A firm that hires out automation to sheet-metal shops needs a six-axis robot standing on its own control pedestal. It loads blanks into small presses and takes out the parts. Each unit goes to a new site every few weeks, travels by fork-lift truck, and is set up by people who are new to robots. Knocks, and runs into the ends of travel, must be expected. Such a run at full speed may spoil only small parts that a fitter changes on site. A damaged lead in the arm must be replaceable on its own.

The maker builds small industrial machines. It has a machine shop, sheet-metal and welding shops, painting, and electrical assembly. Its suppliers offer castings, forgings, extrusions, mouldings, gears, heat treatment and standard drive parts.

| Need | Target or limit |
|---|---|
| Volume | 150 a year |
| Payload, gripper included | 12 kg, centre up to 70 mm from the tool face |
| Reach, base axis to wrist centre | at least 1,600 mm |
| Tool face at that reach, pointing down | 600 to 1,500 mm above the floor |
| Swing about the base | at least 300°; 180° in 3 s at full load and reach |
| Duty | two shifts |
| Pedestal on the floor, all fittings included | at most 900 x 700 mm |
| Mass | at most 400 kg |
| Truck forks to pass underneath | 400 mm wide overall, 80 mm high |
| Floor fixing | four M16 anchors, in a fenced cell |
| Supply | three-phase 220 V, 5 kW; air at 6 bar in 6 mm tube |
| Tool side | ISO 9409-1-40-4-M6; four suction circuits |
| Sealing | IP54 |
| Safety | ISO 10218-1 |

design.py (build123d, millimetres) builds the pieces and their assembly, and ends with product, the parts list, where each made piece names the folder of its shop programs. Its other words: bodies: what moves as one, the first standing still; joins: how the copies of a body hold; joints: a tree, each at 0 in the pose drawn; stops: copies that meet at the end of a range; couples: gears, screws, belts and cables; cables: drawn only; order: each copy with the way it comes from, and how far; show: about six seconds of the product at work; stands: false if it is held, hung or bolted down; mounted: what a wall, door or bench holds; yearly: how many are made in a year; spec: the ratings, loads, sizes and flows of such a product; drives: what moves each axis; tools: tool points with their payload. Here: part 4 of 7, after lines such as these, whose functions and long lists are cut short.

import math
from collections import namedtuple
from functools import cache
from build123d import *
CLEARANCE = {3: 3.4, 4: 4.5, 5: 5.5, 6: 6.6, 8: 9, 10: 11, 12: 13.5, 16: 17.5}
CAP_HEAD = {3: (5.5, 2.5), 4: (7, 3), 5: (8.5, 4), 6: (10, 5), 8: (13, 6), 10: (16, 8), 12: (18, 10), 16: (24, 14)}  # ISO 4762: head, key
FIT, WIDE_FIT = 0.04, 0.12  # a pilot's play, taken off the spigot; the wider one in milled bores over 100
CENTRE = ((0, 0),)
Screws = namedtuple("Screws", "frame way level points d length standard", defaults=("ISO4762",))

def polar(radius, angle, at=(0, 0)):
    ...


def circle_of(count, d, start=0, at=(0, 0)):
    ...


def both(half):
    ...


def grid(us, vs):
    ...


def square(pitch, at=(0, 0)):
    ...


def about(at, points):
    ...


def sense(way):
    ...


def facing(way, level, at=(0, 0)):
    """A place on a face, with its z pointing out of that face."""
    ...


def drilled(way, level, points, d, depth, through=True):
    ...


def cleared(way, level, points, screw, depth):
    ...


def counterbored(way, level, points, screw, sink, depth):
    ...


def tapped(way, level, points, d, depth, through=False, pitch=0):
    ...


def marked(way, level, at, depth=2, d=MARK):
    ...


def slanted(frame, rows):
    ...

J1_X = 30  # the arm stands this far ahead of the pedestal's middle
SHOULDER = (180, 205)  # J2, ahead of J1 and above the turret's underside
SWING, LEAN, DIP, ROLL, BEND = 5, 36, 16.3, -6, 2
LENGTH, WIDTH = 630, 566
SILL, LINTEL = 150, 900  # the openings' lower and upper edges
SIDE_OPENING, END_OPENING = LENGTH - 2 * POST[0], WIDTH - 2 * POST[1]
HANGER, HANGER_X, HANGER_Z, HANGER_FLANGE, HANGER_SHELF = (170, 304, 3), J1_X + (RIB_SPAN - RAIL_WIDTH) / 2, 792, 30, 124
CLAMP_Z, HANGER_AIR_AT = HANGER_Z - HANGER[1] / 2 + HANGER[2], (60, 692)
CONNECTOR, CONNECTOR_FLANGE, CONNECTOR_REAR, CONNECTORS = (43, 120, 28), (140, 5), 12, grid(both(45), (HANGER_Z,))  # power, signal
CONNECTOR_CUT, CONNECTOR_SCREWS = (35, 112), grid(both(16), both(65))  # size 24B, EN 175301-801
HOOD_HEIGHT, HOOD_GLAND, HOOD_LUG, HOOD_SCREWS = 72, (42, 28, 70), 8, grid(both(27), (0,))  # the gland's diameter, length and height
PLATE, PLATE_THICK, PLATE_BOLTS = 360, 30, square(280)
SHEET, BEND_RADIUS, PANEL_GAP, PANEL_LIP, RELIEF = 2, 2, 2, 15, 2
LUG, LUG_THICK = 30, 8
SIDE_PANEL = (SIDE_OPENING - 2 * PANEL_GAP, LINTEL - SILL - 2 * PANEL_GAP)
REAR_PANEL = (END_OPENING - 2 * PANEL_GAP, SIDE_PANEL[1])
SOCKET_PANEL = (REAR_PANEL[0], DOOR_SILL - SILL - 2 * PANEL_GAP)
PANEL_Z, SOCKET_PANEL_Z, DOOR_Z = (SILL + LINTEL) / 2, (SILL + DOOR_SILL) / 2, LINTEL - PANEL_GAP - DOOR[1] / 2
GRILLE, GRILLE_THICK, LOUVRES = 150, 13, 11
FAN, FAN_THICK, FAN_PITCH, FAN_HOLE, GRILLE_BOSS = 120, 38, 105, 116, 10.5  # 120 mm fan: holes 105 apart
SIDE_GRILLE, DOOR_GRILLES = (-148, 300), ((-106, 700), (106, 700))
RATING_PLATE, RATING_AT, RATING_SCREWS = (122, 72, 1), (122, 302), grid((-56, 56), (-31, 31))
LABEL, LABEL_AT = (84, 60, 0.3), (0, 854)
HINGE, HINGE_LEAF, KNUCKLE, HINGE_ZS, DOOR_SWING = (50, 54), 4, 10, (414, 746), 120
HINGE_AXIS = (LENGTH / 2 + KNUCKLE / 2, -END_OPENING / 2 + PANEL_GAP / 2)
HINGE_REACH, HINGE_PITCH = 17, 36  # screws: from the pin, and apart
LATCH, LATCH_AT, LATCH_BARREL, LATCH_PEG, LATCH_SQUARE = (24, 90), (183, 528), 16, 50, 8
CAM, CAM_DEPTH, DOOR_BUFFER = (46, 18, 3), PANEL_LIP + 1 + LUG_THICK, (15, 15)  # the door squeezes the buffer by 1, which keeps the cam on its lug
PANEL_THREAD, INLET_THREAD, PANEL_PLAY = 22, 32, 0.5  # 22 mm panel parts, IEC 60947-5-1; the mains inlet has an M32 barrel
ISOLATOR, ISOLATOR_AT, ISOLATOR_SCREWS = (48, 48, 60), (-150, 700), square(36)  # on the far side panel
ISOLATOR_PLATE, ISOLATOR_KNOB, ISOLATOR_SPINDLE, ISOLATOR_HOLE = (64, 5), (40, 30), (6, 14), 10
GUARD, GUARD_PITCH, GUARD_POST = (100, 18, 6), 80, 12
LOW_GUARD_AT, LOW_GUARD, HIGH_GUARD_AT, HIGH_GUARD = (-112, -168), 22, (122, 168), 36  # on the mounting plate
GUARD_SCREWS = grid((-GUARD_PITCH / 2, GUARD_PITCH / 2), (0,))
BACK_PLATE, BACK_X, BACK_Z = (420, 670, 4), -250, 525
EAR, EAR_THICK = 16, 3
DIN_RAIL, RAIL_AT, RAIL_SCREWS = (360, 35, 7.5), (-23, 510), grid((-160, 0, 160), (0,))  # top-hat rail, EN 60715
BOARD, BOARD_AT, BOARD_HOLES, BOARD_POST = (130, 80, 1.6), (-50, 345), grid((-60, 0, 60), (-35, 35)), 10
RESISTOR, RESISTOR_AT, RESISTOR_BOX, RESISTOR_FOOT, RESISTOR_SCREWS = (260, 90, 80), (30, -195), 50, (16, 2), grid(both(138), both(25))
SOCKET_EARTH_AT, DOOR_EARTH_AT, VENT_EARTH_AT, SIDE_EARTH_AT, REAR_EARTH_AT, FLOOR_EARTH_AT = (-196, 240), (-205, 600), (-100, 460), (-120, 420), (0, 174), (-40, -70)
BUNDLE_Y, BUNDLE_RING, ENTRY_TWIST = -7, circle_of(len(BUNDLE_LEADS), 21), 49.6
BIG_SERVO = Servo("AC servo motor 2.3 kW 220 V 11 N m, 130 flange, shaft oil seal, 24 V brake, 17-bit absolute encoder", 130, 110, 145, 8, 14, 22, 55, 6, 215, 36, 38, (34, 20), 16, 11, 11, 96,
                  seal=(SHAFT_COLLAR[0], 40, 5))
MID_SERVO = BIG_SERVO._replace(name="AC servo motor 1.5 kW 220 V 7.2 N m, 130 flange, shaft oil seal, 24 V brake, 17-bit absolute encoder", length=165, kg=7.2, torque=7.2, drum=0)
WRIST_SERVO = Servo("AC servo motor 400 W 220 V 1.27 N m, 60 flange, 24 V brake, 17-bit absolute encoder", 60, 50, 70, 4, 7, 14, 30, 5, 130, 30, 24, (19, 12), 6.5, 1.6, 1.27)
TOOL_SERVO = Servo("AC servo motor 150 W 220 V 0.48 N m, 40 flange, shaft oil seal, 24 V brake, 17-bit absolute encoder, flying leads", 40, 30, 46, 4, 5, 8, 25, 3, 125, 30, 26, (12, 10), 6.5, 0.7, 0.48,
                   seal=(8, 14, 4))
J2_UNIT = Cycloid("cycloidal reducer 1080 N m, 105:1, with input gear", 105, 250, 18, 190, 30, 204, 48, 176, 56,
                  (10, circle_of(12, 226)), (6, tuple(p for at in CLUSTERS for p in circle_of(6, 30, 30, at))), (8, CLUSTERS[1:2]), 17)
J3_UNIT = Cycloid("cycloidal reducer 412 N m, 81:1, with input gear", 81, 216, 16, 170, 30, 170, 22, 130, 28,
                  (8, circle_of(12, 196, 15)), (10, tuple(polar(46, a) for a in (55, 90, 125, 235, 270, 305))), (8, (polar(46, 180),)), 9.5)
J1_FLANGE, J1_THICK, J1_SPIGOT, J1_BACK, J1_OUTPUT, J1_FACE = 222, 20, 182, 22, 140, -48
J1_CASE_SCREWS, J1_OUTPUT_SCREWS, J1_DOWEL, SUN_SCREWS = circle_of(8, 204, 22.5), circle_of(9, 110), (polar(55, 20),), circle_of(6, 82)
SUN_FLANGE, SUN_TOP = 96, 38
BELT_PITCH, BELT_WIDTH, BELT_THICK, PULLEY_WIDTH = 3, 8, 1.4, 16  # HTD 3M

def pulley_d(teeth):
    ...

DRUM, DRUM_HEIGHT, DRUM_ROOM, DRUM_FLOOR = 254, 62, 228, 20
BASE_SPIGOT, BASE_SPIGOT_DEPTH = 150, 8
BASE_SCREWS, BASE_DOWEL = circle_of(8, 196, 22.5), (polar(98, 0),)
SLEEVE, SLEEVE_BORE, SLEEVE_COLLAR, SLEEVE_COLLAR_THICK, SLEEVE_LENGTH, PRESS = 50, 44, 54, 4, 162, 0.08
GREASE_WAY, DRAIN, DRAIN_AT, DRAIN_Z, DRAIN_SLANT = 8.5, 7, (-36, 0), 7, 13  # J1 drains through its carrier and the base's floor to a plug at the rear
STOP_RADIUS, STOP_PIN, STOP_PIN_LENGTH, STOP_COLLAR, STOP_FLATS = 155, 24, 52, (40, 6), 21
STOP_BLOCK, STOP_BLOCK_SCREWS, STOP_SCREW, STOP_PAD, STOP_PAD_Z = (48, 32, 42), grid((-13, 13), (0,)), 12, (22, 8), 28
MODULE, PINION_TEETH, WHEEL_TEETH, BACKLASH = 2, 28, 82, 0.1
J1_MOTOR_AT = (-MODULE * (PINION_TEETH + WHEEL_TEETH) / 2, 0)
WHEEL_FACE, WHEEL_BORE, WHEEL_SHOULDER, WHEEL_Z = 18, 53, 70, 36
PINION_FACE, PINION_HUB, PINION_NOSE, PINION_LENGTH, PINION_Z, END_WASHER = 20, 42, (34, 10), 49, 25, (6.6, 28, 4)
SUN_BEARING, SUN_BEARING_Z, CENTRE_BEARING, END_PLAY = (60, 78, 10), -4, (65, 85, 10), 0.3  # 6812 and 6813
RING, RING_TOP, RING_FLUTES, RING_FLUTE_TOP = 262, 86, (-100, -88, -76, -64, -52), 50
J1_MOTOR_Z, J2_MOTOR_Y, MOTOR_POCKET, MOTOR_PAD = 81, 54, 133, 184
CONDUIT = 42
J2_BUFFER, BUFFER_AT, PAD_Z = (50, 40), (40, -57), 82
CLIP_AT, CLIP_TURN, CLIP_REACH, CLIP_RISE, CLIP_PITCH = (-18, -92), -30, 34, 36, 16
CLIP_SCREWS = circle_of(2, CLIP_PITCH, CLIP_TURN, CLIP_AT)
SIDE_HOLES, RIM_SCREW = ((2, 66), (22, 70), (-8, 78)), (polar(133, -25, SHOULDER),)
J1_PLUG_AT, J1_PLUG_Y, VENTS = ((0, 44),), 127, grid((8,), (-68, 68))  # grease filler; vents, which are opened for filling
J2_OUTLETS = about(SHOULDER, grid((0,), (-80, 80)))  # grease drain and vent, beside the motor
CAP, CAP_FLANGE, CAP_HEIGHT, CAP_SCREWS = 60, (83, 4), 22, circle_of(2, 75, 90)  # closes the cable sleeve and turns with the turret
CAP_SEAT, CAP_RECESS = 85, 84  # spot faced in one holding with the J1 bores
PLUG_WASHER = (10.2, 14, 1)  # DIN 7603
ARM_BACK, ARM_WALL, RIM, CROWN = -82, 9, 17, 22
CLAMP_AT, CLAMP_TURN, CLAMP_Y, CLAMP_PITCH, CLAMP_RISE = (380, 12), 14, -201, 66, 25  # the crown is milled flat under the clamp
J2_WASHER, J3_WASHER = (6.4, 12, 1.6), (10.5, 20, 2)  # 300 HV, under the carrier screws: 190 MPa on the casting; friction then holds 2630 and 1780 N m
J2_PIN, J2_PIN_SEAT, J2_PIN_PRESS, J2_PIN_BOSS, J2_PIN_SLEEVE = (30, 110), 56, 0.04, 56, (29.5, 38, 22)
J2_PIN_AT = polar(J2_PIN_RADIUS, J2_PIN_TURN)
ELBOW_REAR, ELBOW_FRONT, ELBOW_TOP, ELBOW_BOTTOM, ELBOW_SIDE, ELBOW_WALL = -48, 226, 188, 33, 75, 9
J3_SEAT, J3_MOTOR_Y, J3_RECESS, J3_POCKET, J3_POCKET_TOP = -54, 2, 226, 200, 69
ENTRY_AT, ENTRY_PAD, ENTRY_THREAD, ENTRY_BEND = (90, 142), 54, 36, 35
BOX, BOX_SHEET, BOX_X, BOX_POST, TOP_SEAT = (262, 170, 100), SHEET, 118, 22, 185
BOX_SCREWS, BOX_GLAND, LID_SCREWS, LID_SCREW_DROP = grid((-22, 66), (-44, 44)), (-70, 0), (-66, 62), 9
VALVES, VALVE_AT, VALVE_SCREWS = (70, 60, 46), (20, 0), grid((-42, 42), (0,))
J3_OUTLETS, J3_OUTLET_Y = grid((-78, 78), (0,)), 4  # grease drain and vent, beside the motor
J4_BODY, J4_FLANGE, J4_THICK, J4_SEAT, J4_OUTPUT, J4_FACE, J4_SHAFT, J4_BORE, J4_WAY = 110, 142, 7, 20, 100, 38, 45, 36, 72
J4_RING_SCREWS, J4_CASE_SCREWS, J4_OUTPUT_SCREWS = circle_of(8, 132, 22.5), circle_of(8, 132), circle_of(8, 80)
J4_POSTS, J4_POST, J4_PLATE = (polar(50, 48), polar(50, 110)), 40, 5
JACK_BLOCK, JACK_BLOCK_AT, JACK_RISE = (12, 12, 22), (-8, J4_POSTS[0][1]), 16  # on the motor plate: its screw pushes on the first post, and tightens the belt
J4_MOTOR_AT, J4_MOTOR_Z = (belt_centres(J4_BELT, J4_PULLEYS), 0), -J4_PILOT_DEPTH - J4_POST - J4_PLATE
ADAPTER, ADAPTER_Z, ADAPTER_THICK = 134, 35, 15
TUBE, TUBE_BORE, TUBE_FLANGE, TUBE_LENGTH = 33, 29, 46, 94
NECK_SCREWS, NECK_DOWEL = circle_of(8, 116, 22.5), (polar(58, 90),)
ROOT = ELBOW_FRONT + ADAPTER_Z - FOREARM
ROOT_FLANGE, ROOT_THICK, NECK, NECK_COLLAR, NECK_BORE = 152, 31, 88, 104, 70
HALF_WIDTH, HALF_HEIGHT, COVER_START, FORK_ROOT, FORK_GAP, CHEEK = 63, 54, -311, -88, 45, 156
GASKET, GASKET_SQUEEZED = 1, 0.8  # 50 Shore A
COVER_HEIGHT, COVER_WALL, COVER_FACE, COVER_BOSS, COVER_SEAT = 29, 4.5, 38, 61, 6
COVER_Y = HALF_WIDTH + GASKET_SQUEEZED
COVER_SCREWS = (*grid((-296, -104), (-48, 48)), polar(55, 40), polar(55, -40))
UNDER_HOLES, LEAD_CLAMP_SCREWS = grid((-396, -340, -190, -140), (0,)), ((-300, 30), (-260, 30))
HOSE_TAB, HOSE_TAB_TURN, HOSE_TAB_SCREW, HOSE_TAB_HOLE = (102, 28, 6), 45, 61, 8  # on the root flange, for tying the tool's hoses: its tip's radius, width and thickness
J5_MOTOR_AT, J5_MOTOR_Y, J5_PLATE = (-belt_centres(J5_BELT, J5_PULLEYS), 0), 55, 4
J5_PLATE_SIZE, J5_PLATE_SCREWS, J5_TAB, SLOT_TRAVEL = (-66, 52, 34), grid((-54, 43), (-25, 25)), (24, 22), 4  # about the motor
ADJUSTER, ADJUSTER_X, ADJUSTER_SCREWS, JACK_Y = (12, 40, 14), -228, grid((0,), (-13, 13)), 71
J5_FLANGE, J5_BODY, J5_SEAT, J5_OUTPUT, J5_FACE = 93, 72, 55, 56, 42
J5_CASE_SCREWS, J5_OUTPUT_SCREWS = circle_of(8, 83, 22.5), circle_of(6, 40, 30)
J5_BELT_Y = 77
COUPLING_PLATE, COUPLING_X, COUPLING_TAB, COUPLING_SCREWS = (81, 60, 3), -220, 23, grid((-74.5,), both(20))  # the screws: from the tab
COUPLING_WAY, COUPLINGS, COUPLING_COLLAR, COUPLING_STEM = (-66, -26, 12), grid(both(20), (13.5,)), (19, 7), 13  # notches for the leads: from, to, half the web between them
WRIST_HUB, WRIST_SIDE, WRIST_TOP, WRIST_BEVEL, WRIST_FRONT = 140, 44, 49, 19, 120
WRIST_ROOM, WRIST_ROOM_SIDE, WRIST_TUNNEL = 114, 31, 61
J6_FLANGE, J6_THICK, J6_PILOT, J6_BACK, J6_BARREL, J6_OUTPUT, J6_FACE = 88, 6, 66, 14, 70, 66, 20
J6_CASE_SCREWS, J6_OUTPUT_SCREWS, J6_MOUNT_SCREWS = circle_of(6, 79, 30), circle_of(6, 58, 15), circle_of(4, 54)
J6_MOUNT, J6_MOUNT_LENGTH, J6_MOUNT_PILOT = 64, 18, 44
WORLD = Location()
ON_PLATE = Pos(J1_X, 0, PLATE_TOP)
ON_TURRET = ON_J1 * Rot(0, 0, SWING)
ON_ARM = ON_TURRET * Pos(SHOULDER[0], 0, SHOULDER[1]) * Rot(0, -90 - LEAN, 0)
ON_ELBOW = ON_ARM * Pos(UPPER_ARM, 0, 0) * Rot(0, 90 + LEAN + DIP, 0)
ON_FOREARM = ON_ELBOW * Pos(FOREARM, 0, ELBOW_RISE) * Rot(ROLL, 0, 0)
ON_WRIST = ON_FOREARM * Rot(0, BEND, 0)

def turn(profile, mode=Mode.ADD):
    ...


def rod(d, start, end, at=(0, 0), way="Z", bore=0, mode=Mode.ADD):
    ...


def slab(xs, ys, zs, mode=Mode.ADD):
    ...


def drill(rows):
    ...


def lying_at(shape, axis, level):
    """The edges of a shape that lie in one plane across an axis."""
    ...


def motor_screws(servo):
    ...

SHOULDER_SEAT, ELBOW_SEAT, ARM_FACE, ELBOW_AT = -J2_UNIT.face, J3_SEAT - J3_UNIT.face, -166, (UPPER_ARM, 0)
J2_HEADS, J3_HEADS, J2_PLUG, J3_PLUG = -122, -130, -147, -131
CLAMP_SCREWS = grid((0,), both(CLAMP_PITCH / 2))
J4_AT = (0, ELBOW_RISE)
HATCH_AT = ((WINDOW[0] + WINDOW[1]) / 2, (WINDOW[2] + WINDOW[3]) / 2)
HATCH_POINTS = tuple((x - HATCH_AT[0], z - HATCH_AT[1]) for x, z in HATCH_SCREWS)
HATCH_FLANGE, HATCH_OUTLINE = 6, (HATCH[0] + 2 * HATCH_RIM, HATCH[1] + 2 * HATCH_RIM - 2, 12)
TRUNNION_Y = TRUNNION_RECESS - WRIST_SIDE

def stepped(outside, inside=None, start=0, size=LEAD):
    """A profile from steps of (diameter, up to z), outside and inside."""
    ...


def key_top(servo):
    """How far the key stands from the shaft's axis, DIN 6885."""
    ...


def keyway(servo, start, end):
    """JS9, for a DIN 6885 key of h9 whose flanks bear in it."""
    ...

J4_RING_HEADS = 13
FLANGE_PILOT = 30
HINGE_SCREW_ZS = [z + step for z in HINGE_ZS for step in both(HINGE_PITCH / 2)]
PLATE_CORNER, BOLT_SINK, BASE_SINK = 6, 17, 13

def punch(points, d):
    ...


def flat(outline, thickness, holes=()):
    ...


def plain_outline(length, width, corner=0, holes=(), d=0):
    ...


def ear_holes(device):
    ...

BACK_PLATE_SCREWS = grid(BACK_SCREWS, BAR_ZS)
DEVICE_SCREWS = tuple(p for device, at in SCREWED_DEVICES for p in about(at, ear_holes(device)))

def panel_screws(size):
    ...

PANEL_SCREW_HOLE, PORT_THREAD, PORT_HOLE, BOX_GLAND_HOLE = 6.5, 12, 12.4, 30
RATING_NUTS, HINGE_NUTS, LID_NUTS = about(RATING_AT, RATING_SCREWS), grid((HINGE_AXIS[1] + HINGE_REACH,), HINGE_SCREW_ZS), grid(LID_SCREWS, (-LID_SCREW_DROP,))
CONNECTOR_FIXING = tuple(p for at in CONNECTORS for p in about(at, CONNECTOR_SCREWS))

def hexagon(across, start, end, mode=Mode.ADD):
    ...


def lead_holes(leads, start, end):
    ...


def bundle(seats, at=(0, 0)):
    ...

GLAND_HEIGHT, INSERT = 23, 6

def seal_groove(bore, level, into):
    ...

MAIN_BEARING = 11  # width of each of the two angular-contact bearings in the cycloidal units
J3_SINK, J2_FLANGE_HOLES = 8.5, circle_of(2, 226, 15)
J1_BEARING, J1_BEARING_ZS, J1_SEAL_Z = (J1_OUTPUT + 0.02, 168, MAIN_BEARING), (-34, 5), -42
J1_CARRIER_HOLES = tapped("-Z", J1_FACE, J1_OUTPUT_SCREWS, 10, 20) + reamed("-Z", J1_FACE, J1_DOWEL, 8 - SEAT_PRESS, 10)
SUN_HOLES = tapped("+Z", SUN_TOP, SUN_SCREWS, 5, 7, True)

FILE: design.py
def make_j1_case():
    with BuildPart() as case:
        turn(stepped([(J1_SPIGOT, -J1_THICK), (J1_FLANGE, 0), (J1_SPIGOT - WIDE_FIT, J1_BACK)], [(J1_BEARING[1], J1_BEARING_ZS[0] + MAIN_BEARING), (156, J1_BEARING_ZS[1]), (J1_BEARING[1], J1_BACK)], J1_SEAL_Z, 0.8))
        seal_groove(J1_SPIGOT + 2, 0, -1)
        drill(cleared("+Z", 0, J1_CASE_SCREWS, 8, J1_THICK))
    return case.part


def make_j1_carrier():
    with BuildPart() as carrier:
        turn(stepped([(J1_OUTPUT - FIT, -22), (154, 4), (J1_OUTPUT - FIT, 16.1), (150, 20)], [(SLEEVE + 1, SUN_BEARING_Z - 2), (SUN_BEARING[1] - 4, SUN_BEARING_Z), (SUN_BEARING[1], 20)], J1_FACE))
        for at in circle_of(3, 116):
            rod(16, 20, 21, at)
            rod(50, 21, 29, at)
        drill(J1_CARRIER_HOLES + slanted(Pos(*DRAIN_AT, J1_FACE) * Rot(0, -DRAIN_SLANT, 0), drilled("-Z", -2, CENTRE, GREASE_WAY, 26 - J1_FACE)))
    return carrier.part


def make_sun():
    with BuildPart() as sun:
        turn(stepped([(SUN_BEARING[0], SUN_BEARING_Z + SUN_BEARING[2]), (64, SUN_TOP - 7), (SUN_FLANGE - FIT, SUN_TOP)], [(WHEEL_BORE, SUN_TOP)], SUN_BEARING_Z))
        drill(SUN_HOLES)
    return sun.part


# Strain-wave units, z toward the output. Steps of (diameter, up to z) from start: the housing with its rigid ring, the output with its flexible cup, the wave generator
Wave = namedtuple("Wave", "housing output generator bearing housing_holes output_holes")
J4_WAVE = Wave(
    ([(66, 1), (J4_BODY - FIT, J4_SEAT), (J4_FLANGE, J4_SEAT + J4_THICK), (122, 33)], [(J4_SHAFT + 0.2, 3), (86, 21), (118, 31), (J4_OUTPUT + 0.3, 33)], -8),
    ([(85, 21), (98, 31.2), (J4_OUTPUT - FIT, J4_FACE)], [(83, 20), (TUBE + 1, J4_FACE)], 4),
    ([(J4_SHAFT, 5), (82, 15), (J4_SHAFT, 19)], [(J4_BORE, 19)], -52), ((98.06, 118, 10), 21),
    cleared("+Z", J4_SEAT + J4_THICK, J4_CASE_SCREWS, 5, J4_THICK), tapped("+Z", J4_FACE, J4_OUTPUT_SCREWS, 5, 12))
J5_DEPTH = J5_SEAT - J5_FACE
J5_WAVE = Wave(
    ([(60, -8), (J5_FLANGE, 0), (J5_BODY - FIT, 9)], [(WRIST_SERVO.shaft + 0.2, -10), (52, 1), (66, 8), (J5_OUTPUT + 0.3, 9)], -13),
    ([(51, 1), (J5_OUTPUT - FIT, J5_DEPTH)], [(49, 0), (12, J5_DEPTH)], -9),
    ([(WRIST_SERVO.shaft - 0.02, -8), (48, -1)], None, J5_SEAT - J5_MOTOR_Y - WRIST_SERVO.reach), ((J5_OUTPUT + 0.02, 66, 7), 1),
    cleared("-Z", -8, J5_CASE_SCREWS, 4, 8), tapped("+Z", J5_DEPTH, J5_OUTPUT_SCREWS, 5, 10))
J6_SHAFT_END, J6_CAM_FACE = TOOL_SERVO.reach - J6_BACK - J6_MOUNT_LENGTH, -3  # an end screw draws the generator's web against the shaft
J6_WAVE = Wave(
    ([(J6_PILOT - FIT, 0), (J6_FLANGE, J6_THICK), (J6_BARREL, J6_FACE - 1)], [(J6_MOUNT_PILOT, 2), (62, 10), (J6_OUTPUT + 0.3, J6_FACE - 1)], -J6_BACK),
    ([(43, 2.5), (48, 10.2), (J6_OUTPUT - FIT, J6_FACE)], [(41, 4), (10, J6_FACE - 4), (FLANGE_PILOT, J6_FACE)], -11),
    ([(18, -10), (40, J6_CAM_FACE)], [(TOOL_SERVO.shaft, J6_SHAFT_END), (CLEARANCE[3], J6_CAM_FACE)], -22), ((48.06, 62, 8), 2),
    cleared("+Z", J6_THICK, J6_CASE_SCREWS, 4, J6_THICK) + tapped("-Z", -J6_BACK, J6_MOUNT_SCREWS, 3, 9), tapped("+Z", J6_FACE, J6_OUTPUT_SCREWS, 4, 8))
J6_SEAL = (J6_PILOT + 1, 1.5)


def make_wave_housing(unit):
    with BuildPart() as housing:
        turn(stepped(*unit.housing, 0.3))
        drill(unit.housing_holes)
        if unit is J6_WAVE:
            rod(J6_SEAL[0] + 4, 0, 1.15, bore=J6_SEAL[0], mode=Mode.SUBTRACT)
            drill(marked("+X", J6_BARREL / 2, (0, J6_FACE - 4), 0.8, 2))
    return housing.part


def make_wave_output(unit):
    with BuildPart() as output:
        turn(stepped(*unit.output, 0.3))
        drill(unit.output_holes)
    return output.part


def make_wave_generator(unit):
    start = unit.generator[2]
    with BuildPart() as generator:
        turn(stepped(*unit.generator, 0.3))
        if unit is J6_WAVE:
            keyway(TOOL_SERVO, start, J6_SHAFT_END)
        elif unit is J5_WAVE:
            slab((0, key_top(WRIST_SERVO)), both(WRIST_SERVO.key / 2 - 0.02), (start + 2, start + PULLEY_WIDTH))
        else:
            slab((-J4_SHAFT, 1 - J4_SHAFT / 2), both(J4_SHAFT), (start, start + 22), Mode.SUBTRACT)
    return generator.part


def pulley_holes(teeth, bore):
    return tapped("-X", -pulley_d(teeth) / 2, ((0, 0),), 4, (pulley_d(teeth) - bore) / 2 + 1, True)


@cache
def make_pulley(teeth, bore):
    d, half = pulley_d(teeth), BELT_WIDTH / 2 + 1
    with BuildPart() as pulley:
        with BuildSketch(Plane.XY.offset(-half)):
            Circle(d / 2)
            punch(circle_of(teeth, d - 0.5, 180 / teeth), 1.8)
        extrude(amount=2 * half)
        for side in both(1):
            rod(d + 5, side * half, side * (half + 1))
            rod(d - 4, side * half, side * PULLEY_WIDTH / 2)
        rod(bore, -PULLEY_WIDTH, PULLEY_WIDTH, mode=Mode.SUBTRACT)
        if bore == WRIST_SERVO.shaft:
            keyway(WRIST_SERVO, -PULLEY_WIDTH, PULLEY_WIDTH)
        drill(pulley_holes(teeth, bore))
    return pulley.part


def make_belt(pulleys, at):
    """The driven pulley's axis is the origin; the teeth are not drawn."""
    with BuildPart() as belt:
        with BuildSketch():
            for grow, mode in ((BELT_THICK, Mode.ADD), (0, Mode.SUBTRACT)):
                driver, driven = (pulley_d(teeth) / 2 + grow for teeth in pulleys)
                ahead = 0 if at[0] > 0 else 180
                angle = math.degrees(math.acos((driven - driver) / abs(at[0])))
                with BuildLine():
                    ThreePointArc(polar(driven, ahead + angle), polar(driven, ahead + 180), polar(driven, ahead - angle))
                    Line(polar(driven, ahead - angle), polar(driver, ahead - angle, at))
                    ThreePointArc(polar(driver, ahead - angle, at), polar(driver, ahead, at), polar(driver, ahead + angle, at))
                    Line(polar(driver, ahead + angle, at), polar(driven, ahead + angle))
                make_face(mode=mode)
        extrude(amount=BELT_WIDTH / 2, both=True)
    return belt.part


# ---------------------------------------------------------------- conduit fittings and the valve box's parts

CLAMP_RING, CLAMP_WIDTH, CLAMP_FOOT, ENTRY_BORE, ENTRY_COLLAR, ENTRY_SOCKET = 52, 24, 16, 31, 4, 14


def make_conduit_clamp():
    """The conduit slides in it, and so shares its slack between J2 and J3."""
    with BuildPart() as clamp:
        rod(CLAMP_RING, *both(CLAMP_WIDTH / 2), (0, CLAMP_RISE + 1), "X")
        with BuildSketch():
            SlotCenterToCenter(CLAMP_PITCH, CLAMP_WIDTH, 90)
        extrude(amount=CLAMP_FOOT)
        rod(CONDUIT + 1, *both(CLAMP_WIDTH), (0, CLAMP_RISE + 1), "X", mode=Mode.SUBTRACT)
        drill(counterbored("+Z", CLAMP_FOOT, CLAMP_SCREWS, 5, 6, CLAMP_FOOT))
    return clamp.part


def make_conduit_holder():
    with BuildPart() as holder:
        rod(CLAMP_RING, *both(CLAMP_WIDTH / 2), (-CLIP_REACH, CLIP_RISE), "X")
        with BuildSketch():
            RectangleRounded(30, 18, 5)
        extrude(amount=6)
        slab(both(CLAMP_WIDTH / 2), (-CLIP_REACH / 2, -6), (5, CLIP_RISE))
        rod(CONDUIT, *both(CLAMP_WIDTH), (-CLIP_REACH, CLIP_RISE), "X", mode=Mode.SUBTRACT)
        drill(cleared("+Z", 6, circle_of(2, CLIP_PITCH), 5, 6))
    return holder.part


def make_conduit_elbow():
    height = ENTRY_COLLAR + ENTRY_BEND
    with BuildPart() as elbow:
        with BuildSketch(Plane.XY.offset(ENTRY_COLLAR)):
            Circle(CONDUIT / 2 + 2)
            Circle(ENTRY_BORE / 2, mode=Mode.SUBTRACT)
        revolve(axis=Axis((-ENTRY_BEND, 0, ENTRY_COLLAR), (0, -1, 0)), revolution_arc=90)
        rod(CONDUIT + 7, 0, ENTRY_COLLAR, bore=ENTRY_BORE)
        rod(ENTRY_THREAD, -12, 0, bore=ENTRY_BORE)
        rod(ENTRY_THREAD - 2, -12, INSERT - 12)
        lead_holes(bundle([tuple(Vector(x, -y).rotate(Axis.Z, ENTRY_TWIST))[:2] for x, y in BUNDLE_RING]), -12, INSERT - 12)
        rod(CONDUIT + 4, -ENTRY_BEND, -ENTRY_BEND - ENTRY_SOCKET, (0, height), "X", CONDUIT)
    return elbow.part


VALVE_HOLES = tapped("+Z", 6, VALVE_SCREWS, 4, 6, True)


def make_valves():
    with BuildPart() as valves:
        slab(both(VALVES[0] / 2 + 14), both(VALVES[1] / 2), (0, 6))
        slab(both(VALVES[0] / 2), both(VALVES[1] / 2), (0, 22))
        for y in (-21, -7, 7, 21):
            slab(both(VALVES[0] / 2 - 4), (y - 6.5, y + 6.5), (22, VALVES[2]))
        drill(VALVE_HOLES)
    return valves.part


PORT_INSIDE = 12


def make_port():
    with BuildPart() as port:
        hexagon(15, 0, 5)
        turn(stepped([(PORT_THREAD, 5), (13, 14), (11, 17)], None, -PORT_INSIDE))
        rod(6, -PORT_INSIDE, 17, mode=Mode.SUBTRACT)
    return port.part


# ---------------------------------------------------------------- cabinet fittings

GRILLE_HOLES = tapped("-Z", 0, square(FAN_PITCH), 4, GRILLE_BOSS, True)


def make_grille():
    pitch, inner = (GRILLE - 18) / LOUVRES, GRILLE / 2 - 4
    with BuildPart() as grille:
        slab(both(GRILLE / 2), both(GRILLE / 2), (0, GRILLE_THICK - 4))
        slab(both(inner), (14 - GRILLE / 2, inner), (2, GRILLE_THICK), Mode.SUBTRACT)
        rod(FAN_HOLE, 0, 2, mode=Mode.SUBTRACT)
        with BuildSketch(Plane.YZ):
            with Locations(*[(inner + 4 - k * pitch, 0) for k in range(LOUVRES + 1)]):
                Polygon((0, 4), (0, 6.5), (-7, GRILLE_THICK), (-9, GRILLE_THICK), (-2, 4), align=None)
        extrude(amount=GRILLE / 2, both=True)
        for at in square(FAN_PITCH):
            rod(9, 0, GRILLE_BOSS, at)
        drill(GRILLE_HOLES)
    return grille.part


def make_fan():
    with BuildPart() as fan:
        with BuildSketch():
            RectangleRounded(FAN, FAN, 6)
            Circle(FAN_HOLE / 2, mode=Mode.SUBTRACT)
            punch(square(FAN_PITCH), CLEARANCE[4])
        extrude(amount=FAN_THICK)
        rod(46, 0, FAN_THICK - 2)
        for angle in (0, 90):
            add(Rot(0, 0, angle) * Solid.make_box(FAN - 2, 5, 3, Plane((1 - FAN / 2, -2.5, 0))))
        for k in range(7):
            add(Rot(0, 0, 360 * k / 7) * Pos(0, 0, FAN_THICK / 2) * Rot(40, 0, 0) * Solid.make_box(36, 30, 1.5, Plane((19, -15, 0))))
    return fan.part


def hinge_leaf(side):
    """The pin is the z axis; the leaves lie behind it, at -x."""
    back, half = -KNUCKLE / 2, HINGE[1] / 2
    spans = [both(half / 3 - 0.2)] if side > 0 else [(-half, -half / 3), (half / 3, half)]
    slab((back, back + HINGE_LEAF), (side * (KNUCKLE / 2 + 0.4), side * HINGE[0] / 2), both(half))
    for span in spans:
        rod(KNUCKLE, *span)
        slab((back, back + HINGE_LEAF), (0, side * HINGE[0] / 2), span)
    drill(cleared("+X", back + HINGE_LEAF, grid((side * HINGE_REACH,), both(HINGE_PITCH / 2)), 4, HINGE_LEAF))


def make_hinge_fixed():
    face = HINGE_LEAF - KNUCKLE / 2
    swung = [(Rot(0, 0, -DOOR_SWING) * Pos(face, y)).position for y in (6.5, 10.5)]
    with BuildPart() as leaf:
        hinge_leaf(-1)
        rod(5, *both(HINGE[1] / 2))
        with BuildSketch():
            Polygon((face - 1, -6.5), (face - 1, -10.5), (swung[1].X, swung[1].Y), (swung[0].X, swung[0].Y), align=None)
        extrude(amount=HINGE[1] / 8, both=True)
    return leaf.part


def make_hinge_moving():
    with BuildPart() as leaf:
        hinge_leaf(1)
        rod(5.1, *both(HINGE[1] / 2), mode=Mode.SUBTRACT)
    return leaf.part


LATCH_PLATE, LATCH_PIN = 4, 1.5
SPINDLE_HOLES = tapped("-Z", -CAM_DEPTH - CAM[2], CENTRE, 4, 9)


def make_latch_body():
    with BuildPart() as body:
        with BuildSketch(), Locations((0, LATCH_PEG / 2)):
            RectangleRounded(*LATCH, 4)
        extrude(amount=LATCH_PLATE)
        chamfer(lying_at(body.part, "Z", LATCH_PLATE), 1)
        slab(both(7), (14, LATCH_PEG + 12), (LATCH_PLATE - 1, LATCH_PLATE), Mode.SUBTRACT)
        rod(LATCH_BARREL, 0.1 - CAM_DEPTH + 4, 0)
        rod(6, -4, 0, (0, LATCH_PEG))
        rod(10.1, -CAM_DEPTH, LATCH_PLATE, mode=Mode.SUBTRACT)
        rod(14.2, 1, LATCH_PLATE, mode=Mode.SUBTRACT)
        with BuildSketch(Plane.XY.offset(1)):
            Circle(9.5)
            with Locations((-LATCH_PIN, -LATCH_PIN)):
                Rectangle(12, 12, align=Align.MIN, mode=Mode.INTERSECT)
        extrude(amount=2, mode=Mode.SUBTRACT)
    return body.part


def make_latch_spindle():
    with BuildPart() as spindle:
        rod(14, 1.05, LATCH_PLATE + 1)
        rod(10, -CAM_DEPTH, 2)
        rod(13, -CAM_DEPTH, 4 - CAM_DEPTH)
        slab((0, 9), both(LATCH_PIN), (1.2, 2.8))
        slab(both(LATCH_SQUARE / 2), both(LATCH_SQUARE / 2), (-CAM_DEPTH - CAM[2] + 0.1, -CAM_DEPTH))
        slab(both(1), both(4), (LATCH_PLATE - 2, LATCH_PLATE + 1), Mode.SUBTRACT)
        drill(SPINDLE_HOLES)
    return spindle.part


# Parts on the socket panel: steps of (diameter, up to z) in front of it, a hollow (diameter, from z) with its pins (count, diameter), and the length behind it
PanelPart = namedtuple("PanelPart", "steps hollow behind thread pins", defaults=(PANEL_THREAD, (3, 2)))
INLET, INLET_NUT = PanelPart([(38, 4), (35, 16), (31, 26)], (27, 10), 30, INLET_THREAD, (4, 3.5)), (INLET_THREAD, 36, 5)
PRESS_SOCKET = PanelPart([(37, 7)], None, 22)
PENDANT_SOCKET = PanelPart([(32, 2), (22, 7)], (15, 1), 22)
STOP_BUTTON = PanelPart([(36, 3), (29, 10)], None, 40)
RESET_BUTTON = PanelPart([(25, 5), (15, 12), (24, 24)], None, 40)
LARGE_BLANK, SMALL_BLANK = PanelPart([(36, 2.5)], None, 10), PanelPart([(29, 2.5)], None, 10)


def make_panel_part(part):
    with BuildPart() as piece:
        turn(stepped([(part.thread, 0), *part.steps], None, -part.behind, 0.8))
        if part.hollow:
            rod(*part.hollow, part.steps[-1][1], mode=Mode.SUBTRACT)
            for k, at in enumerate(circle_of(part.pins[0], part.hollow[0] / 2, 90)):
                rod(part.pins[1], part.hollow[1], part.steps[-1][1] - (4 if part is INLET and k else 2), at)  # the inlet's earth pin leads
    return piece.part


ISOLATOR_HOLES = tapped("+Z", 0, ISOLATOR_SCREWS, 4, 10)


def make_isolator():
    with BuildPart() as switch:
        with BuildSketch():
            RectangleRounded(*ISOLATOR[:2], 3)
        extrude(amount=-ISOLATOR[2])
        slab(both(ISOLATOR_SPINDLE[0] / 2), both(ISOLATOR_SPINDLE[0] / 2), (0, ISOLATOR_SPINDLE[1]))
        drill(ISOLATOR_HOLES)
    return switch.part


def make_isolator_handle():
    (side, thick), (knob, height), socket = ISOLATOR_PLATE, ISOLATOR_KNOB, both(ISOLATOR_SPINDLE[0] / 2 + 0.1)
    with BuildPart() as handle:
        with BuildSketch():
            RectangleRounded(side, side, 5)
        extrude(amount=thick)
        rod(knob, 0, height / 2)
        slab(both(6), both(knob / 2 + 5), (thick + 1, height))
        rod(7, *both(knob / 2), (knob / 3, 0.75 * height), "X", mode=Mode.SUBTRACT)  # takes a padlock
        slab(socket, socket, (0, ISOLATOR_SPINDLE[1]), Mode.SUBTRACT)
        drill(cleared("+Z", thick, ISOLATOR_SCREWS, 4, thick))
    return handle.part


HOOD_HOLES, INSERT_DEPTH = tapped("+Z", CONNECTOR[2], HOOD_SCREWS, 4, HOOD_LUG + 2, True), 10


def make_connector_base():
    (width, length, height), (flange, thick) = CONNECTOR, CONNECTOR_FLANGE
    with BuildPart() as base:
        slab(both(width / 2), both(flange / 2), (0, thick))
        slab(both(width / 2), both(length / 2), (0, height))
        slab(both(HOOD_SCREWS[1][0] + 5), both(6), (height - HOOD_LUG - 2, height))
        with BuildSketch():
            RectangleRounded(CONNECTOR_CUT[0] - 1, CONNECTOR_CUT[1] - 1, 2)
        extrude(amount=-CONNECTOR_REAR)
        slab(both(CONNECTOR_CUT[0] / 2), both(CONNECTOR_CUT[1] / 2), (height - INSERT_DEPTH - 1, height), Mode.SUBTRACT)
        drill(cleared("+Z", thick, CONNECTOR_SCREWS, 4, thick) + HOOD_HOLES)
    return base.part


def make_connector_hood():
    (width, length, seat), (gland, reach, rise) = CONNECTOR, HOOD_GLAND
    with BuildPart() as hood:
        slab(both(width / 2), both(length / 2), (seat, seat + HOOD_HEIGHT))
        fillet(lying_at(hood.part, "Z", seat + HOOD_HEIGHT), 6)
        slab(both(HOOD_SCREWS[1][0] + 5), both(6), (seat, seat + HOOD_LUG))
        slab(both(CONNECTOR_CUT[0] / 2 - 0.2), both(CONNECTOR_CUT[1] / 2 - 0.2), (seat - INSERT_DEPTH, seat))
        rod(gland, -length / 2 - reach, 0, (0, rise), "Y")
        drill(cleared("+Z", seat + HOOD_LUG, HOOD_SCREWS, 4, HOOD_LUG))
    return hood.part


def make_resistor():
    (length, width, height), (foot, thick) = RESISTOR, RESISTOR_FOOT
    cage = (RESISTOR_BOX - length / 2, length / 2 - thick)
    with BuildPart() as resistor:
        slab(both(length / 2 + foot), both(width / 2), (0, thick))
        slab(both(length / 2), both(width / 2), (0, height))
        slab(cage, both(width / 2 - thick), (thick, height - thick), Mode.SUBTRACT)
        for x in range(round(cage[0]) + 8, round(cage[1]) - 8, 14):
            slab((x, x + 7), both(width / 2), (height / 4, height), Mode.SUBTRACT)
        rod(height / 2, *cage, (0, height / 2), "X")
        drill(cleared("+Z", thick, RESISTOR_SCREWS, 4, thick))
    return resistor.part


TERMINAL = 12  # how far a device's terminal blocks stand in from its upper and lower edges


def device_body(device, start):
    half = device.width / 2
    slab(both(half), both(device.height / 2), (start, device.depth - 6))
    slab(both(half), both(max(device.height / 2 - 2 * TERMINAL, 4)), (start, device.depth))
    for side in both(1):
        slab(both(half - 3), (side * (device.height / 2 - TERMINAL - 5), side * (device.height / 2 - TERMINAL + 5)), (start, device.depth))


@cache
def make_device(device):
    with BuildPart() as unit:
        device_body(device, 0)
        slab(both(min(device.width / 2, 20)), both(device.height / 2 + EAR), (0, EAR_THICK))
        if device.depth > 100:
            for k in range(3):
                slab((device.width / 2 - 4 - 5 * k, device.width / 2 - 1.5 - 5 * k), both(device.height), (8, device.depth / 2), Mode.SUBTRACT)
        drill(cleared("+Z", EAR_THICK, ear_holes(device), 4, EAR_THICK))
    return unit.part


@cache
def make_rail_device(device):
    half, top = DIN_RAIL[1] / 2, DIN_RAIL[2]
    with BuildPart() as unit:
        device_body(device, top)
        with BuildSketch(Plane.YZ):
            for side in both(1):
                hook = [(half + 0.1, top), (half + 0.1, top - 1.1), (half - 0.6, top - 1.1), (half + 0.4, top - 4), (half + 1.6, top - 4), (half + 1.6, top)]
                Polygon(*[(side * y, z) for y, z in hook][::side], align=None)
        extrude(amount=device.width / 2, both=True)
    return unit.part


def make_din_rail():
    length, width, height = DIN_RAIL
    with BuildPart() as rail:
        slab(both(length / 2), both(13.5), (0, height))
        slab(both(length / 2), both(width / 2), (height - 1, height))
        slab(both(length / 2), both(12.5), (1, height), Mode.SUBTRACT)
        drill(cleared("+Z", 1, RAIL_SCREWS, 4, 1))
    return rail.part


def make_label():
    return flat(plain_outline(*LABEL[:2], 2), LABEL[2])


# ---------------------------------------------------------------- where the pieces stand

ON_J2 = ON_TURRET * facing("-Y", 0, SHOULDER)
ON_J3 = ON_ELBOW * facing("-Y", J3_SEAT)
ON_J4 = ON_ELBOW * facing("+X", ELBOW_FRONT, J4_AT)
ON_J4_OUTPUT = ON_J4 * Rot(0, 0, ROLL)
ON_J5, ON_J5_OUTPUT = ON_FOREARM * facing("-Y", J5_SEAT), ON_WRIST * facing("-Y", J5_SEAT)
ON_J6 = ON_WRIST * facing("+X", WRIST_FRONT)
ON_J2_OUTPUT, ON_J3_OUTPUT = ON_ARM * facing("-Y", 0), ON_ARM * facing("-Y", J3_SEAT, ELBOW_AT)
ON_FLANGE = ON_J6 * Pos(0, 0, J6_FACE)
J1_MOTOR = ON_TURRET * facing("-Z", J1_MOTOR_Z, J1_MOTOR_AT) * Rot(0, 0, -90)
J2_MOTOR = ON_TURRET * facing("-Y", J2_MOTOR_Y, SHOULDER) * Rot(0, 0, 180)
J3_MOTOR = ON_ELBOW * facing("-Y", J3_MOTOR_Y) * Rot(0, 0, -90)
J4_MOTOR = ON_J4 * Pos(*J4_MOTOR_AT, J4_MOTOR_Z) * Rot(0, 0, 180)
J5_MOTOR = ON_FOREARM * facing("+Y", J5_MOTOR_Y, J5_MOTOR_AT) * Rot(0, 0, 180)
J6_MOTOR = ON_J6 * Pos(0, 0, -J6_BACK - J6_MOUNT_LENGTH) * Rot(0, 0, 180)
ON_PINION = ON_TURRET * Pos(*J1_MOTOR_AT, PINION_Z) * Rot(0, 0, 90)
ON_WHEEL = ON_TURRET * Pos(0, 0, WHEEL_Z) * Rot(0, 0, 180 / WHEEL_TEETH)
J4_BELT_Z = J4_MOTOR_Z + WRIST_SERVO.reach - PULLEY_WIDTH / 2
J4_DRIVER, J4_DRIVEN = J4_MOTOR * Pos(0, 0, J4_BELT_Z - J4_MOTOR_Z), ON_J4 * Pos(0, 0, J4_BELT_Z)
J5_DRIVER, J5_DRIVEN = J5_MOTOR * Pos(0, 0, J5_BELT_Y - J5_MOTOR_Y), ON_J5 * Pos(0, 0, J5_SEAT - J5_BELT_Y)
ON_J5_PLATE = ON_FOREARM * facing("+Y", J5_MOTOR_Y, J5_MOTOR_AT)
ON_ADJUSTER = ON_FOREARM * facing("+Y", HALF_WIDTH, (ADJUSTER_X, 0))
ON_TRUNNION = ON_WRIST * facing("-Y", TRUNNION_Y)
ON_COVERS = [ON_FOREARM * facing(way, sense(way) * COVER_Y) for way in ("-Y", "+Y")]
ON_HATCH = ON_ELBOW * facing("+Y", ELBOW_SIDE + GASKET_SQUEEZED, HATCH_AT)
UNDER_COVER = Pos(0, 0, -(GASKET + GASKET_SQUEEZED) / 2)
ON_BOX = ON_ELBOW * Pos(BOX_X, 0, TOP_SEAT + BOX_POST)
ON_ENTRY = ON_ELBOW * facing("-Y", -ELBOW_SIDE - 1, ENTRY_AT)
ON_CLAMP = ON_ARM * facing("-Y", CLAMP_Y, CLAMP_AT) * Rot(0, 0, CLAMP_TURN)
ON_J2_PIN = ON_ARM * facing("+Y", ARM_BACK - J2_PIN_SEAT, J2_PIN_AT)
ON_HOLDER = ON_TURRET * Pos(*CLIP_AT, PAD_Z) * Rot(0, 0, CLIP_TURN)
ON_HANGER, ON_HARNESS_CLAMP, ON_HANGER_AIR = facing("-X", HANGER_X, (0, HANGER_Z)), Pos(J1_X, 0, CLAMP_Z), facing("+X", HANGER_X, HANGER_AIR_AT)
ON_CONNECTORS, ON_RESISTOR = [facing("+X", HANGER_X, at) for at in CONNECTORS], Pos(*RESISTOR_AT, SILL + SHEET)
ON_COUPLING_PLATE = ON_FOREARM * facing("-Y", -HALF_WIDTH, (COUPLING_X, 0))
ON_HOSE_TAB = ON_FOREARM * facing("+X", ROOT + ROOT_THICK) * Rot(0, 0, HOSE_TAB_TURN)
ON_COUPLINGS = [ON_COUPLING_PLATE * facing("+X", 0, at) for at in COUPLINGS]  # power, encoder
ON_STOP = ON_PLATE * Pos(STOP_RADIUS, 0)
ON_JACK_BLOCK = ON_J4 * Pos(*J4_MOTOR_AT, J4_MOTOR_Z + J4_PLATE) * Pos(*JACK_BLOCK_AT)
NEAR_SIDE, FAR_SIDE = facing("-Y", -WIDTH / 2), Rot(0, 0, 180) * facing("-Y", -WIDTH / 2)
DOOR_SIDE, REAR_SIDE = facing("+X", LENGTH / 2), Rot(0, 0, 180) * facing("+X", LENGTH / 2)
ON_BACK = facing("+X", BACK_X)
ON_LATCH = DOOR_SIDE * Pos(*LATCH_AT)
ON_ISOLATOR = FAR_SIDE * Pos(*ISOLATOR_AT)
ON_CATCH = DOOR_SIDE * Pos(END_OPENING / 2 - LUG / 2, LATCH_AT[1], -CAM_DEPTH)
EARTHED = {"Floor-1": Pos(*FLOOR_EARTH_AT, SILL + SHEET),
           **{panel: side * facing("-Z", -SHEET, at) for panel, side, at in (("Socket panel-1", DOOR_SIDE, SOCKET_EARTH_AT), ("Door-1", DOOR_SIDE, DOOR_EARTH_AT),
              ("Vent panel-1", NEAR_SIDE, VENT_EARTH_AT), ("Side panel-1", FAR_SIDE, SIDE_EARTH_AT), ("Rear panel-1", REAR_SIDE, REAR_EARTH_AT))}}
GREASE_SEATS = [ON_TURRET * facing("+Y", J1_PLUG_Y, *J1_PLUG_AT), ON_ARM * facing("-Y", J2_PLUG), ON_ARM * facing("-Y", J3_PLUG, ELBOW_AT),
                *(ON_TURRET * facing("+Y", J2_MOTOR_Y, at) for at in J2_OUTLETS), *(ON_ELBOW * facing("+Y", J3_OUTLET_Y, at) for at in J3_OUTLETS)]
BACK_BEHIND = -BACK_PLATE[2]

PANELS = [(NEAR_SIDE, SIDE_PANEL, PANEL_Z), (FAR_SIDE, SIDE_PANEL, PANEL_Z), (REAR_SIDE, REAR_PANEL, PANEL_Z), (DOOR_SIDE, SOCKET_PANEL, SOCKET_PANEL_Z)]
CORNERS = [(1, -1), (1, 1), (-1, 1), (-1, -1)]
MID_MOTORS, WRIST_MOTORS = (J1_MOTOR, J3_MOTOR), (J4_MOTOR, J5_MOTOR)
MOTORS = [(J1_MOTOR, MID_SERVO), (J2_MOTOR, BIG_SERVO), (J3_MOTOR, MID_SERVO), (J4_MOTOR, WRIST_SERVO), (J5_MOTOR, WRIST_SERVO), (J6_MOTOR, TOOL_SERVO)]
BUTTON, SET_SCREW = "ISO7380", "ISO4026"


def motor_fixing(axis, length):
    frame, servo = MOTORS[axis - 1]
    return Screws(frame, "-Z", -servo.flange, motor_screws(servo), servo.screw, length)


def pulley_fixing(frame, bore, length=5):
    return Screws(frame, "-X", -bore / 2 - length, CENTRE, 4, length, SET_SCREW)


def grease_plug(axis):
    return Screws(GREASE_SEATS[axis - 1], "+Z", PLUG_WASHER[2], CENTRE, 10, 12, BUTTON)


# Cap screws are class 12.9 and button heads 10.9. Whatever is screwed into the arm takes medium thread locker, which also seals the threads; so does the tool rod.
SCREWS = {
    "Vent panel screw": Screws(NEAR_SIDE, "+Z", 0, about((0, PANEL_Z), panel_screws(SIDE_PANEL)), 5, 10, BUTTON),
    "Side panel screw": Screws(FAR_SIDE, "+Z", 0, about((0, PANEL_Z), panel_screws(SIDE_PANEL)), 5, 10, BUTTON),
    "Rear panel screw": Screws(REAR_SIDE, "+Z", 0, about((0, PANEL_Z), panel_screws(REAR_PANEL)), 5, 10, BUTTON),
    "Socket panel screw": Screws(DOOR_SIDE, "+Z", 0, about((0, SOCKET_PANEL_Z), panel_screws(SOCKET_PANEL)), 5, 10, BUTTON),
    "Rating plate screw": Screws(NEAR_SIDE, "+Z", RATING_PLATE[2], RATING_NUTS, 3, 5, BUTTON),
    "Grille screw": Screws(NEAR_SIDE, "-Z", -SHEET, square(FAN_PITCH, SIDE_GRILLE), 4, 10, BUTTON),
    "Fan screw": Screws(DOOR_SIDE, "-Z", -SHEET - FAN_THICK, tuple(p for at in DOOR_GRILLES for p in square(FAN_PITCH, at)), 4, 50),
    "Post hinge screw": Screws(DOOR_SIDE, "+Z", HINGE_LEAF, grid((HINGE_AXIS[1] - HINGE_REACH,), HINGE_SCREW_ZS), 4, 8, BUTTON),
    "Door hinge screw": Screws(DOOR_SIDE, "+Z", HINGE_LEAF, HINGE_NUTS, 4, 8, BUTTON),
    "Cam screw": Screws(ON_LATCH, "-Z", -CAM_DEPTH - CAM[2] - 0.8, CENTRE, 4, 8),
    "Back plate screw": Screws(ON_BACK, "+Z", 0, BACK_PLATE_SCREWS, 6, 10),
    "Device screw": Screws(ON_BACK, "+Z", EAR_THICK, DEVICE_SCREWS, 4, 8),
    "Rail screw": Screws(ON_BACK, "+Z", 1, about(RAIL_AT, RAIL_SCREWS), 4, 6, BUTTON),
    "Board screw": Screws(ON_BACK, "+Z", BOARD_POST + BOARD[2], about(BOARD_AT, BOARD_HOLES), 3, 6),
    "Resistor screw": Screws(ON_RESISTOR, "+Z", RESISTOR_FOOT[1], RESISTOR_SCREWS, 4, 8),
    "Main switch screw": Screws(ON_ISOLATOR, "+Z", ISOLATOR_PLATE[1], ISOLATOR_SCREWS, 4, 14, BUTTON),
    "Connector screw": Screws(WORLD, "+X", HANGER_X + CONNECTOR_FLANGE[1], CONNECTOR_FIXING, 4, 10),
    "Hood screw": Screws(WORLD, "+X", HANGER_X + CONNECTOR[2] + HOOD_LUG, tuple(p for at in CONNECTORS for p in about(at, HOOD_SCREWS)), 4, 16),
    "Harness clamp screw": Screws(ON_HARNESS_CLAMP, "+Z", CAP_FLANGE[1], CAP_SCREWS, 4, 10),
    "Plate bolt": Screws(ON_PLATE, "+Z", -BOLT_SINK, PLATE_BOLTS, 16, 45),
    "Low guard screw": Screws(ON_PLATE, "+Z", LOW_GUARD + GUARD[2], about(LOW_GUARD_AT, GUARD_SCREWS), 6, 40, BUTTON),
    "High guard screw": Screws(ON_PLATE, "+Z", HIGH_GUARD + GUARD[2], about(HIGH_GUARD_AT, GUARD_SCREWS), 6, 55, BUTTON),
    "Stop block screw": Screws(ON_STOP, "+Z", STOP_BLOCK[2], STOP_BLOCK_SCREWS, STOP_SCREW, 60),
    "Base screw": Screws(ON_PLATE, "-Z", BASE_SINK - PLATE_THICK, BASE_SCREWS, 12, 35),
    "J1 carrier screw": Screws(ON_PLATE, "-Z", -BASE_SPIGOT_DEPTH, J1_OUTPUT_SCREWS, 10, 40),
    "J1 case screw": Screws(ON_TURRET, "-Z", -J1_THICK, J1_CASE_SCREWS, 8, 30),
    "Wheel screw": Screws(ON_WHEEL, "+Z", WHEEL_FACE, SUN_SCREWS, 5, 22, BUTTON),
    "Pinion screw": Screws(ON_PINION, "-Z", -END_WASHER[2], CENTRE, 6, 18),
    "J1 drain plug": Screws(ON_PLATE, "-X", 1 - DRUM / 2, ((0, DRAIN_Z),), 10, 10, SET_SCREW),
    "Cap screw": Screws(ON_TURRET, "+Z", CAP_SEAT + CAP_FLANGE[1], CAP_SCREWS, 4, 10),
    "J1 grease plug": grease_plug(1),
    "J1 vent plug": Screws(ON_TURRET, "+Z", RING_TOP - 1, VENTS, 8, 12, SET_SCREW),
    "Holder screw": Screws(ON_TURRET, "+Z", PAD_Z + 6, CLIP_SCREWS, 5, 14),
    "J1 motor screw": motor_fixing(1, 25),
    "J2 motor screw": motor_fixing(2, 25),
    "J2 gear screw": Screws(J2_MOTOR, "+Z", J2_MOTOR_Y + J2_UNIT.face - 12, CENTRE, 6, 55),
    "J3 gear screw": Screws(J3_MOTOR, "+Z", J3_MOTOR_Y - J3_SEAT + J3_UNIT.face - 12, CENTRE, 6, 30),
    "J2 case screw": Screws(ON_J2, "+Z", J2_UNIT.thick - J3_SINK, J2_UNIT.case_screws[1], 10, 25),
    "Rim screw": Screws(ON_TURRET, "-Y", 0, RIM_SCREW, 4, 6),
    "J2 carrier screw": Screws(ON_ARM, "-Y", J2_HEADS - J2_WASHER[2], J2_UNIT.output_screws[1], 6, 80),
    "J2 grease plug": grease_plug(2),
    "J2 outlet plug": Screws(ON_TURRET, "+Y", J2_MOTOR_Y + PLUG_WASHER[2], J2_OUTLETS, 10, 12, BUTTON),
    "Clamp screw": Screws(ON_CLAMP, "+Z", CLAMP_FOOT - 6, CLAMP_SCREWS, 5, 16),
    "J3 carrier screw": Screws(ON_ARM, "-Y", J3_HEADS - J3_WASHER[2], about(ELBOW_AT, J3_UNIT.output_screws[1]), 10, 65),
    "J3 grease plug": grease_plug(3),
    "J3 outlet plug": Screws(ON_ELBOW, "+Y", J3_OUTLET_Y + PLUG_WASHER[2], J3_OUTLETS, 10, 12, BUTTON),
    "J3 case screw": Screws(ON_J3, "+Z", J3_UNIT.thick - J3_SINK, J3_UNIT.case_screws[1], 8, 25),
    "J3 motor screw": motor_fixing(3, 25),
    "J4 ring screw": Screws(ON_J4, "+Z", J4_RING_HEADS, J4_RING_SCREWS, 6, 25),
    "J4 case screw": Screws(ON_J4, "+Z", J4_SEAT + J4_THICK, J4_CASE_SCREWS, 5, 20),
    "J4 plate screw": Screws(ON_J4, "-Z", J4_MOTOR_Z, J4_POSTS, 6, 16),
    "Jack block screw": Screws(ON_JACK_BLOCK, "-Z", -J4_PLATE, CENTRE, 5, 12),
    "J4 jack screw": Screws(ON_J4, "+X", J4_POSTS[0][0] + CAP_HEAD[6][0] / 2 + 25, ((J4_POSTS[0][1], J4_MOTOR_Z + J4_PLATE + JACK_RISE),), 4, 25, SET_SCREW),
    "J4 motor screw": motor_fixing(4, 12),
    "J4 driver set screw": pulley_fixing(J4_DRIVER, WRIST_SERVO.shaft),
    "J4 driven set screw": pulley_fixing(J4_DRIVEN, J4_SHAFT - 2, 6),
    "Adapter screw": Screws(ON_J4_OUTPUT, "+Z", ADAPTER_Z + ADAPTER_THICK - 6, J4_OUTPUT_SCREWS, 5, 16),
    "Hatch screw": Screws(ON_HATCH, "+Z", HATCH_FLANGE, HATCH_POINTS, 4, 14),
    "Box screw": Screws(ON_BOX, "+Z", BOX_SHEET, BOX_SCREWS, 6, 10),
    "Valve screw": Screws(ON_BOX, "-Z", 0, about(VALVE_AT, VALVE_SCREWS), 4, 8, BUTTON),
    "Near lid screw": Screws(ON_BOX, "-Y", -BOX[1] / 2, grid(LID_SCREWS, (BOX[2] - LID_SCREW_DROP,)), 4, 6, BUTTON),
    "Far lid screw": Screws(ON_BOX, "+Y", BOX[1] / 2, grid(LID_SCREWS, (BOX[2] - LID_SCREW_DROP,)), 4, 6, BUTTON),
    "Neck screw": Screws(ON_FOREARM, "+X", ROOT + ROOT_THICK, NECK_SCREWS, 6, 30),
    "Hose tab screw": Screws(ON_HOSE_TAB, "+Z", HOSE_TAB[2], ((HOSE_TAB_SCREW, 0),), 5, 16, BUTTON),
    "J5 case screw": Screws(ON_FOREARM, "+Y", HALF_WIDTH, J5_CASE_SCREWS, 4, 16),
    "J5 motor screw": motor_fixing(5, 12),
    "J5 plate screw": Screws(ON_J5_PLATE, "+Z", J5_PLATE, J5_PLATE_SCREWS, 5, 12),
    "Adjuster screw": Screws(ON_ADJUSTER, "+Z", ADJUSTER[2], ADJUSTER_SCREWS, 4, 22),
    "Jack screw": Screws(ON_FOREARM, "-X", ADJUSTER_X - ADJUSTER[0] / 2, ((JACK_Y, 0),), 4, 40),
    "Forearm plug": Screws(ON_FOREARM, "-Z", 1 - HALF_HEIGHT, UNDER_HOLES, 6, 6, SET_SCREW),
    "Lead clamp screw": Screws(ON_FOREARM, "-Z", -HALF_HEIGHT, LEAD_CLAMP_SCREWS, 6, 20, BUTTON),
    "Coupling plate screw": Screws(ON_COUPLING_PLATE, "+Z", COUPLING_PLATE[2], COUPLING_SCREWS, 4, 10),
    "J5 driver set screw": pulley_fixing(J5_DRIVER, WRIST_SERVO.shaft),
    "J5 driven set screw": pulley_fixing(J5_DRIVEN, WRIST_SERVO.shaft),
    "Near cover screw": Screws(ON_COVERS[0], "+Z", COVER_SEAT, COVER_SCREWS, 4, 14),
    "Far cover screw": Screws(ON_COVERS[1], "+Z", COVER_SEAT, COVER_SCREWS, 4, 14),
    "J5 output screw": Screws(ON_WRIST, "-Y", WRIST_ROOM_SIDE + 3, J5_OUTPUT_SCREWS, 5, 16),
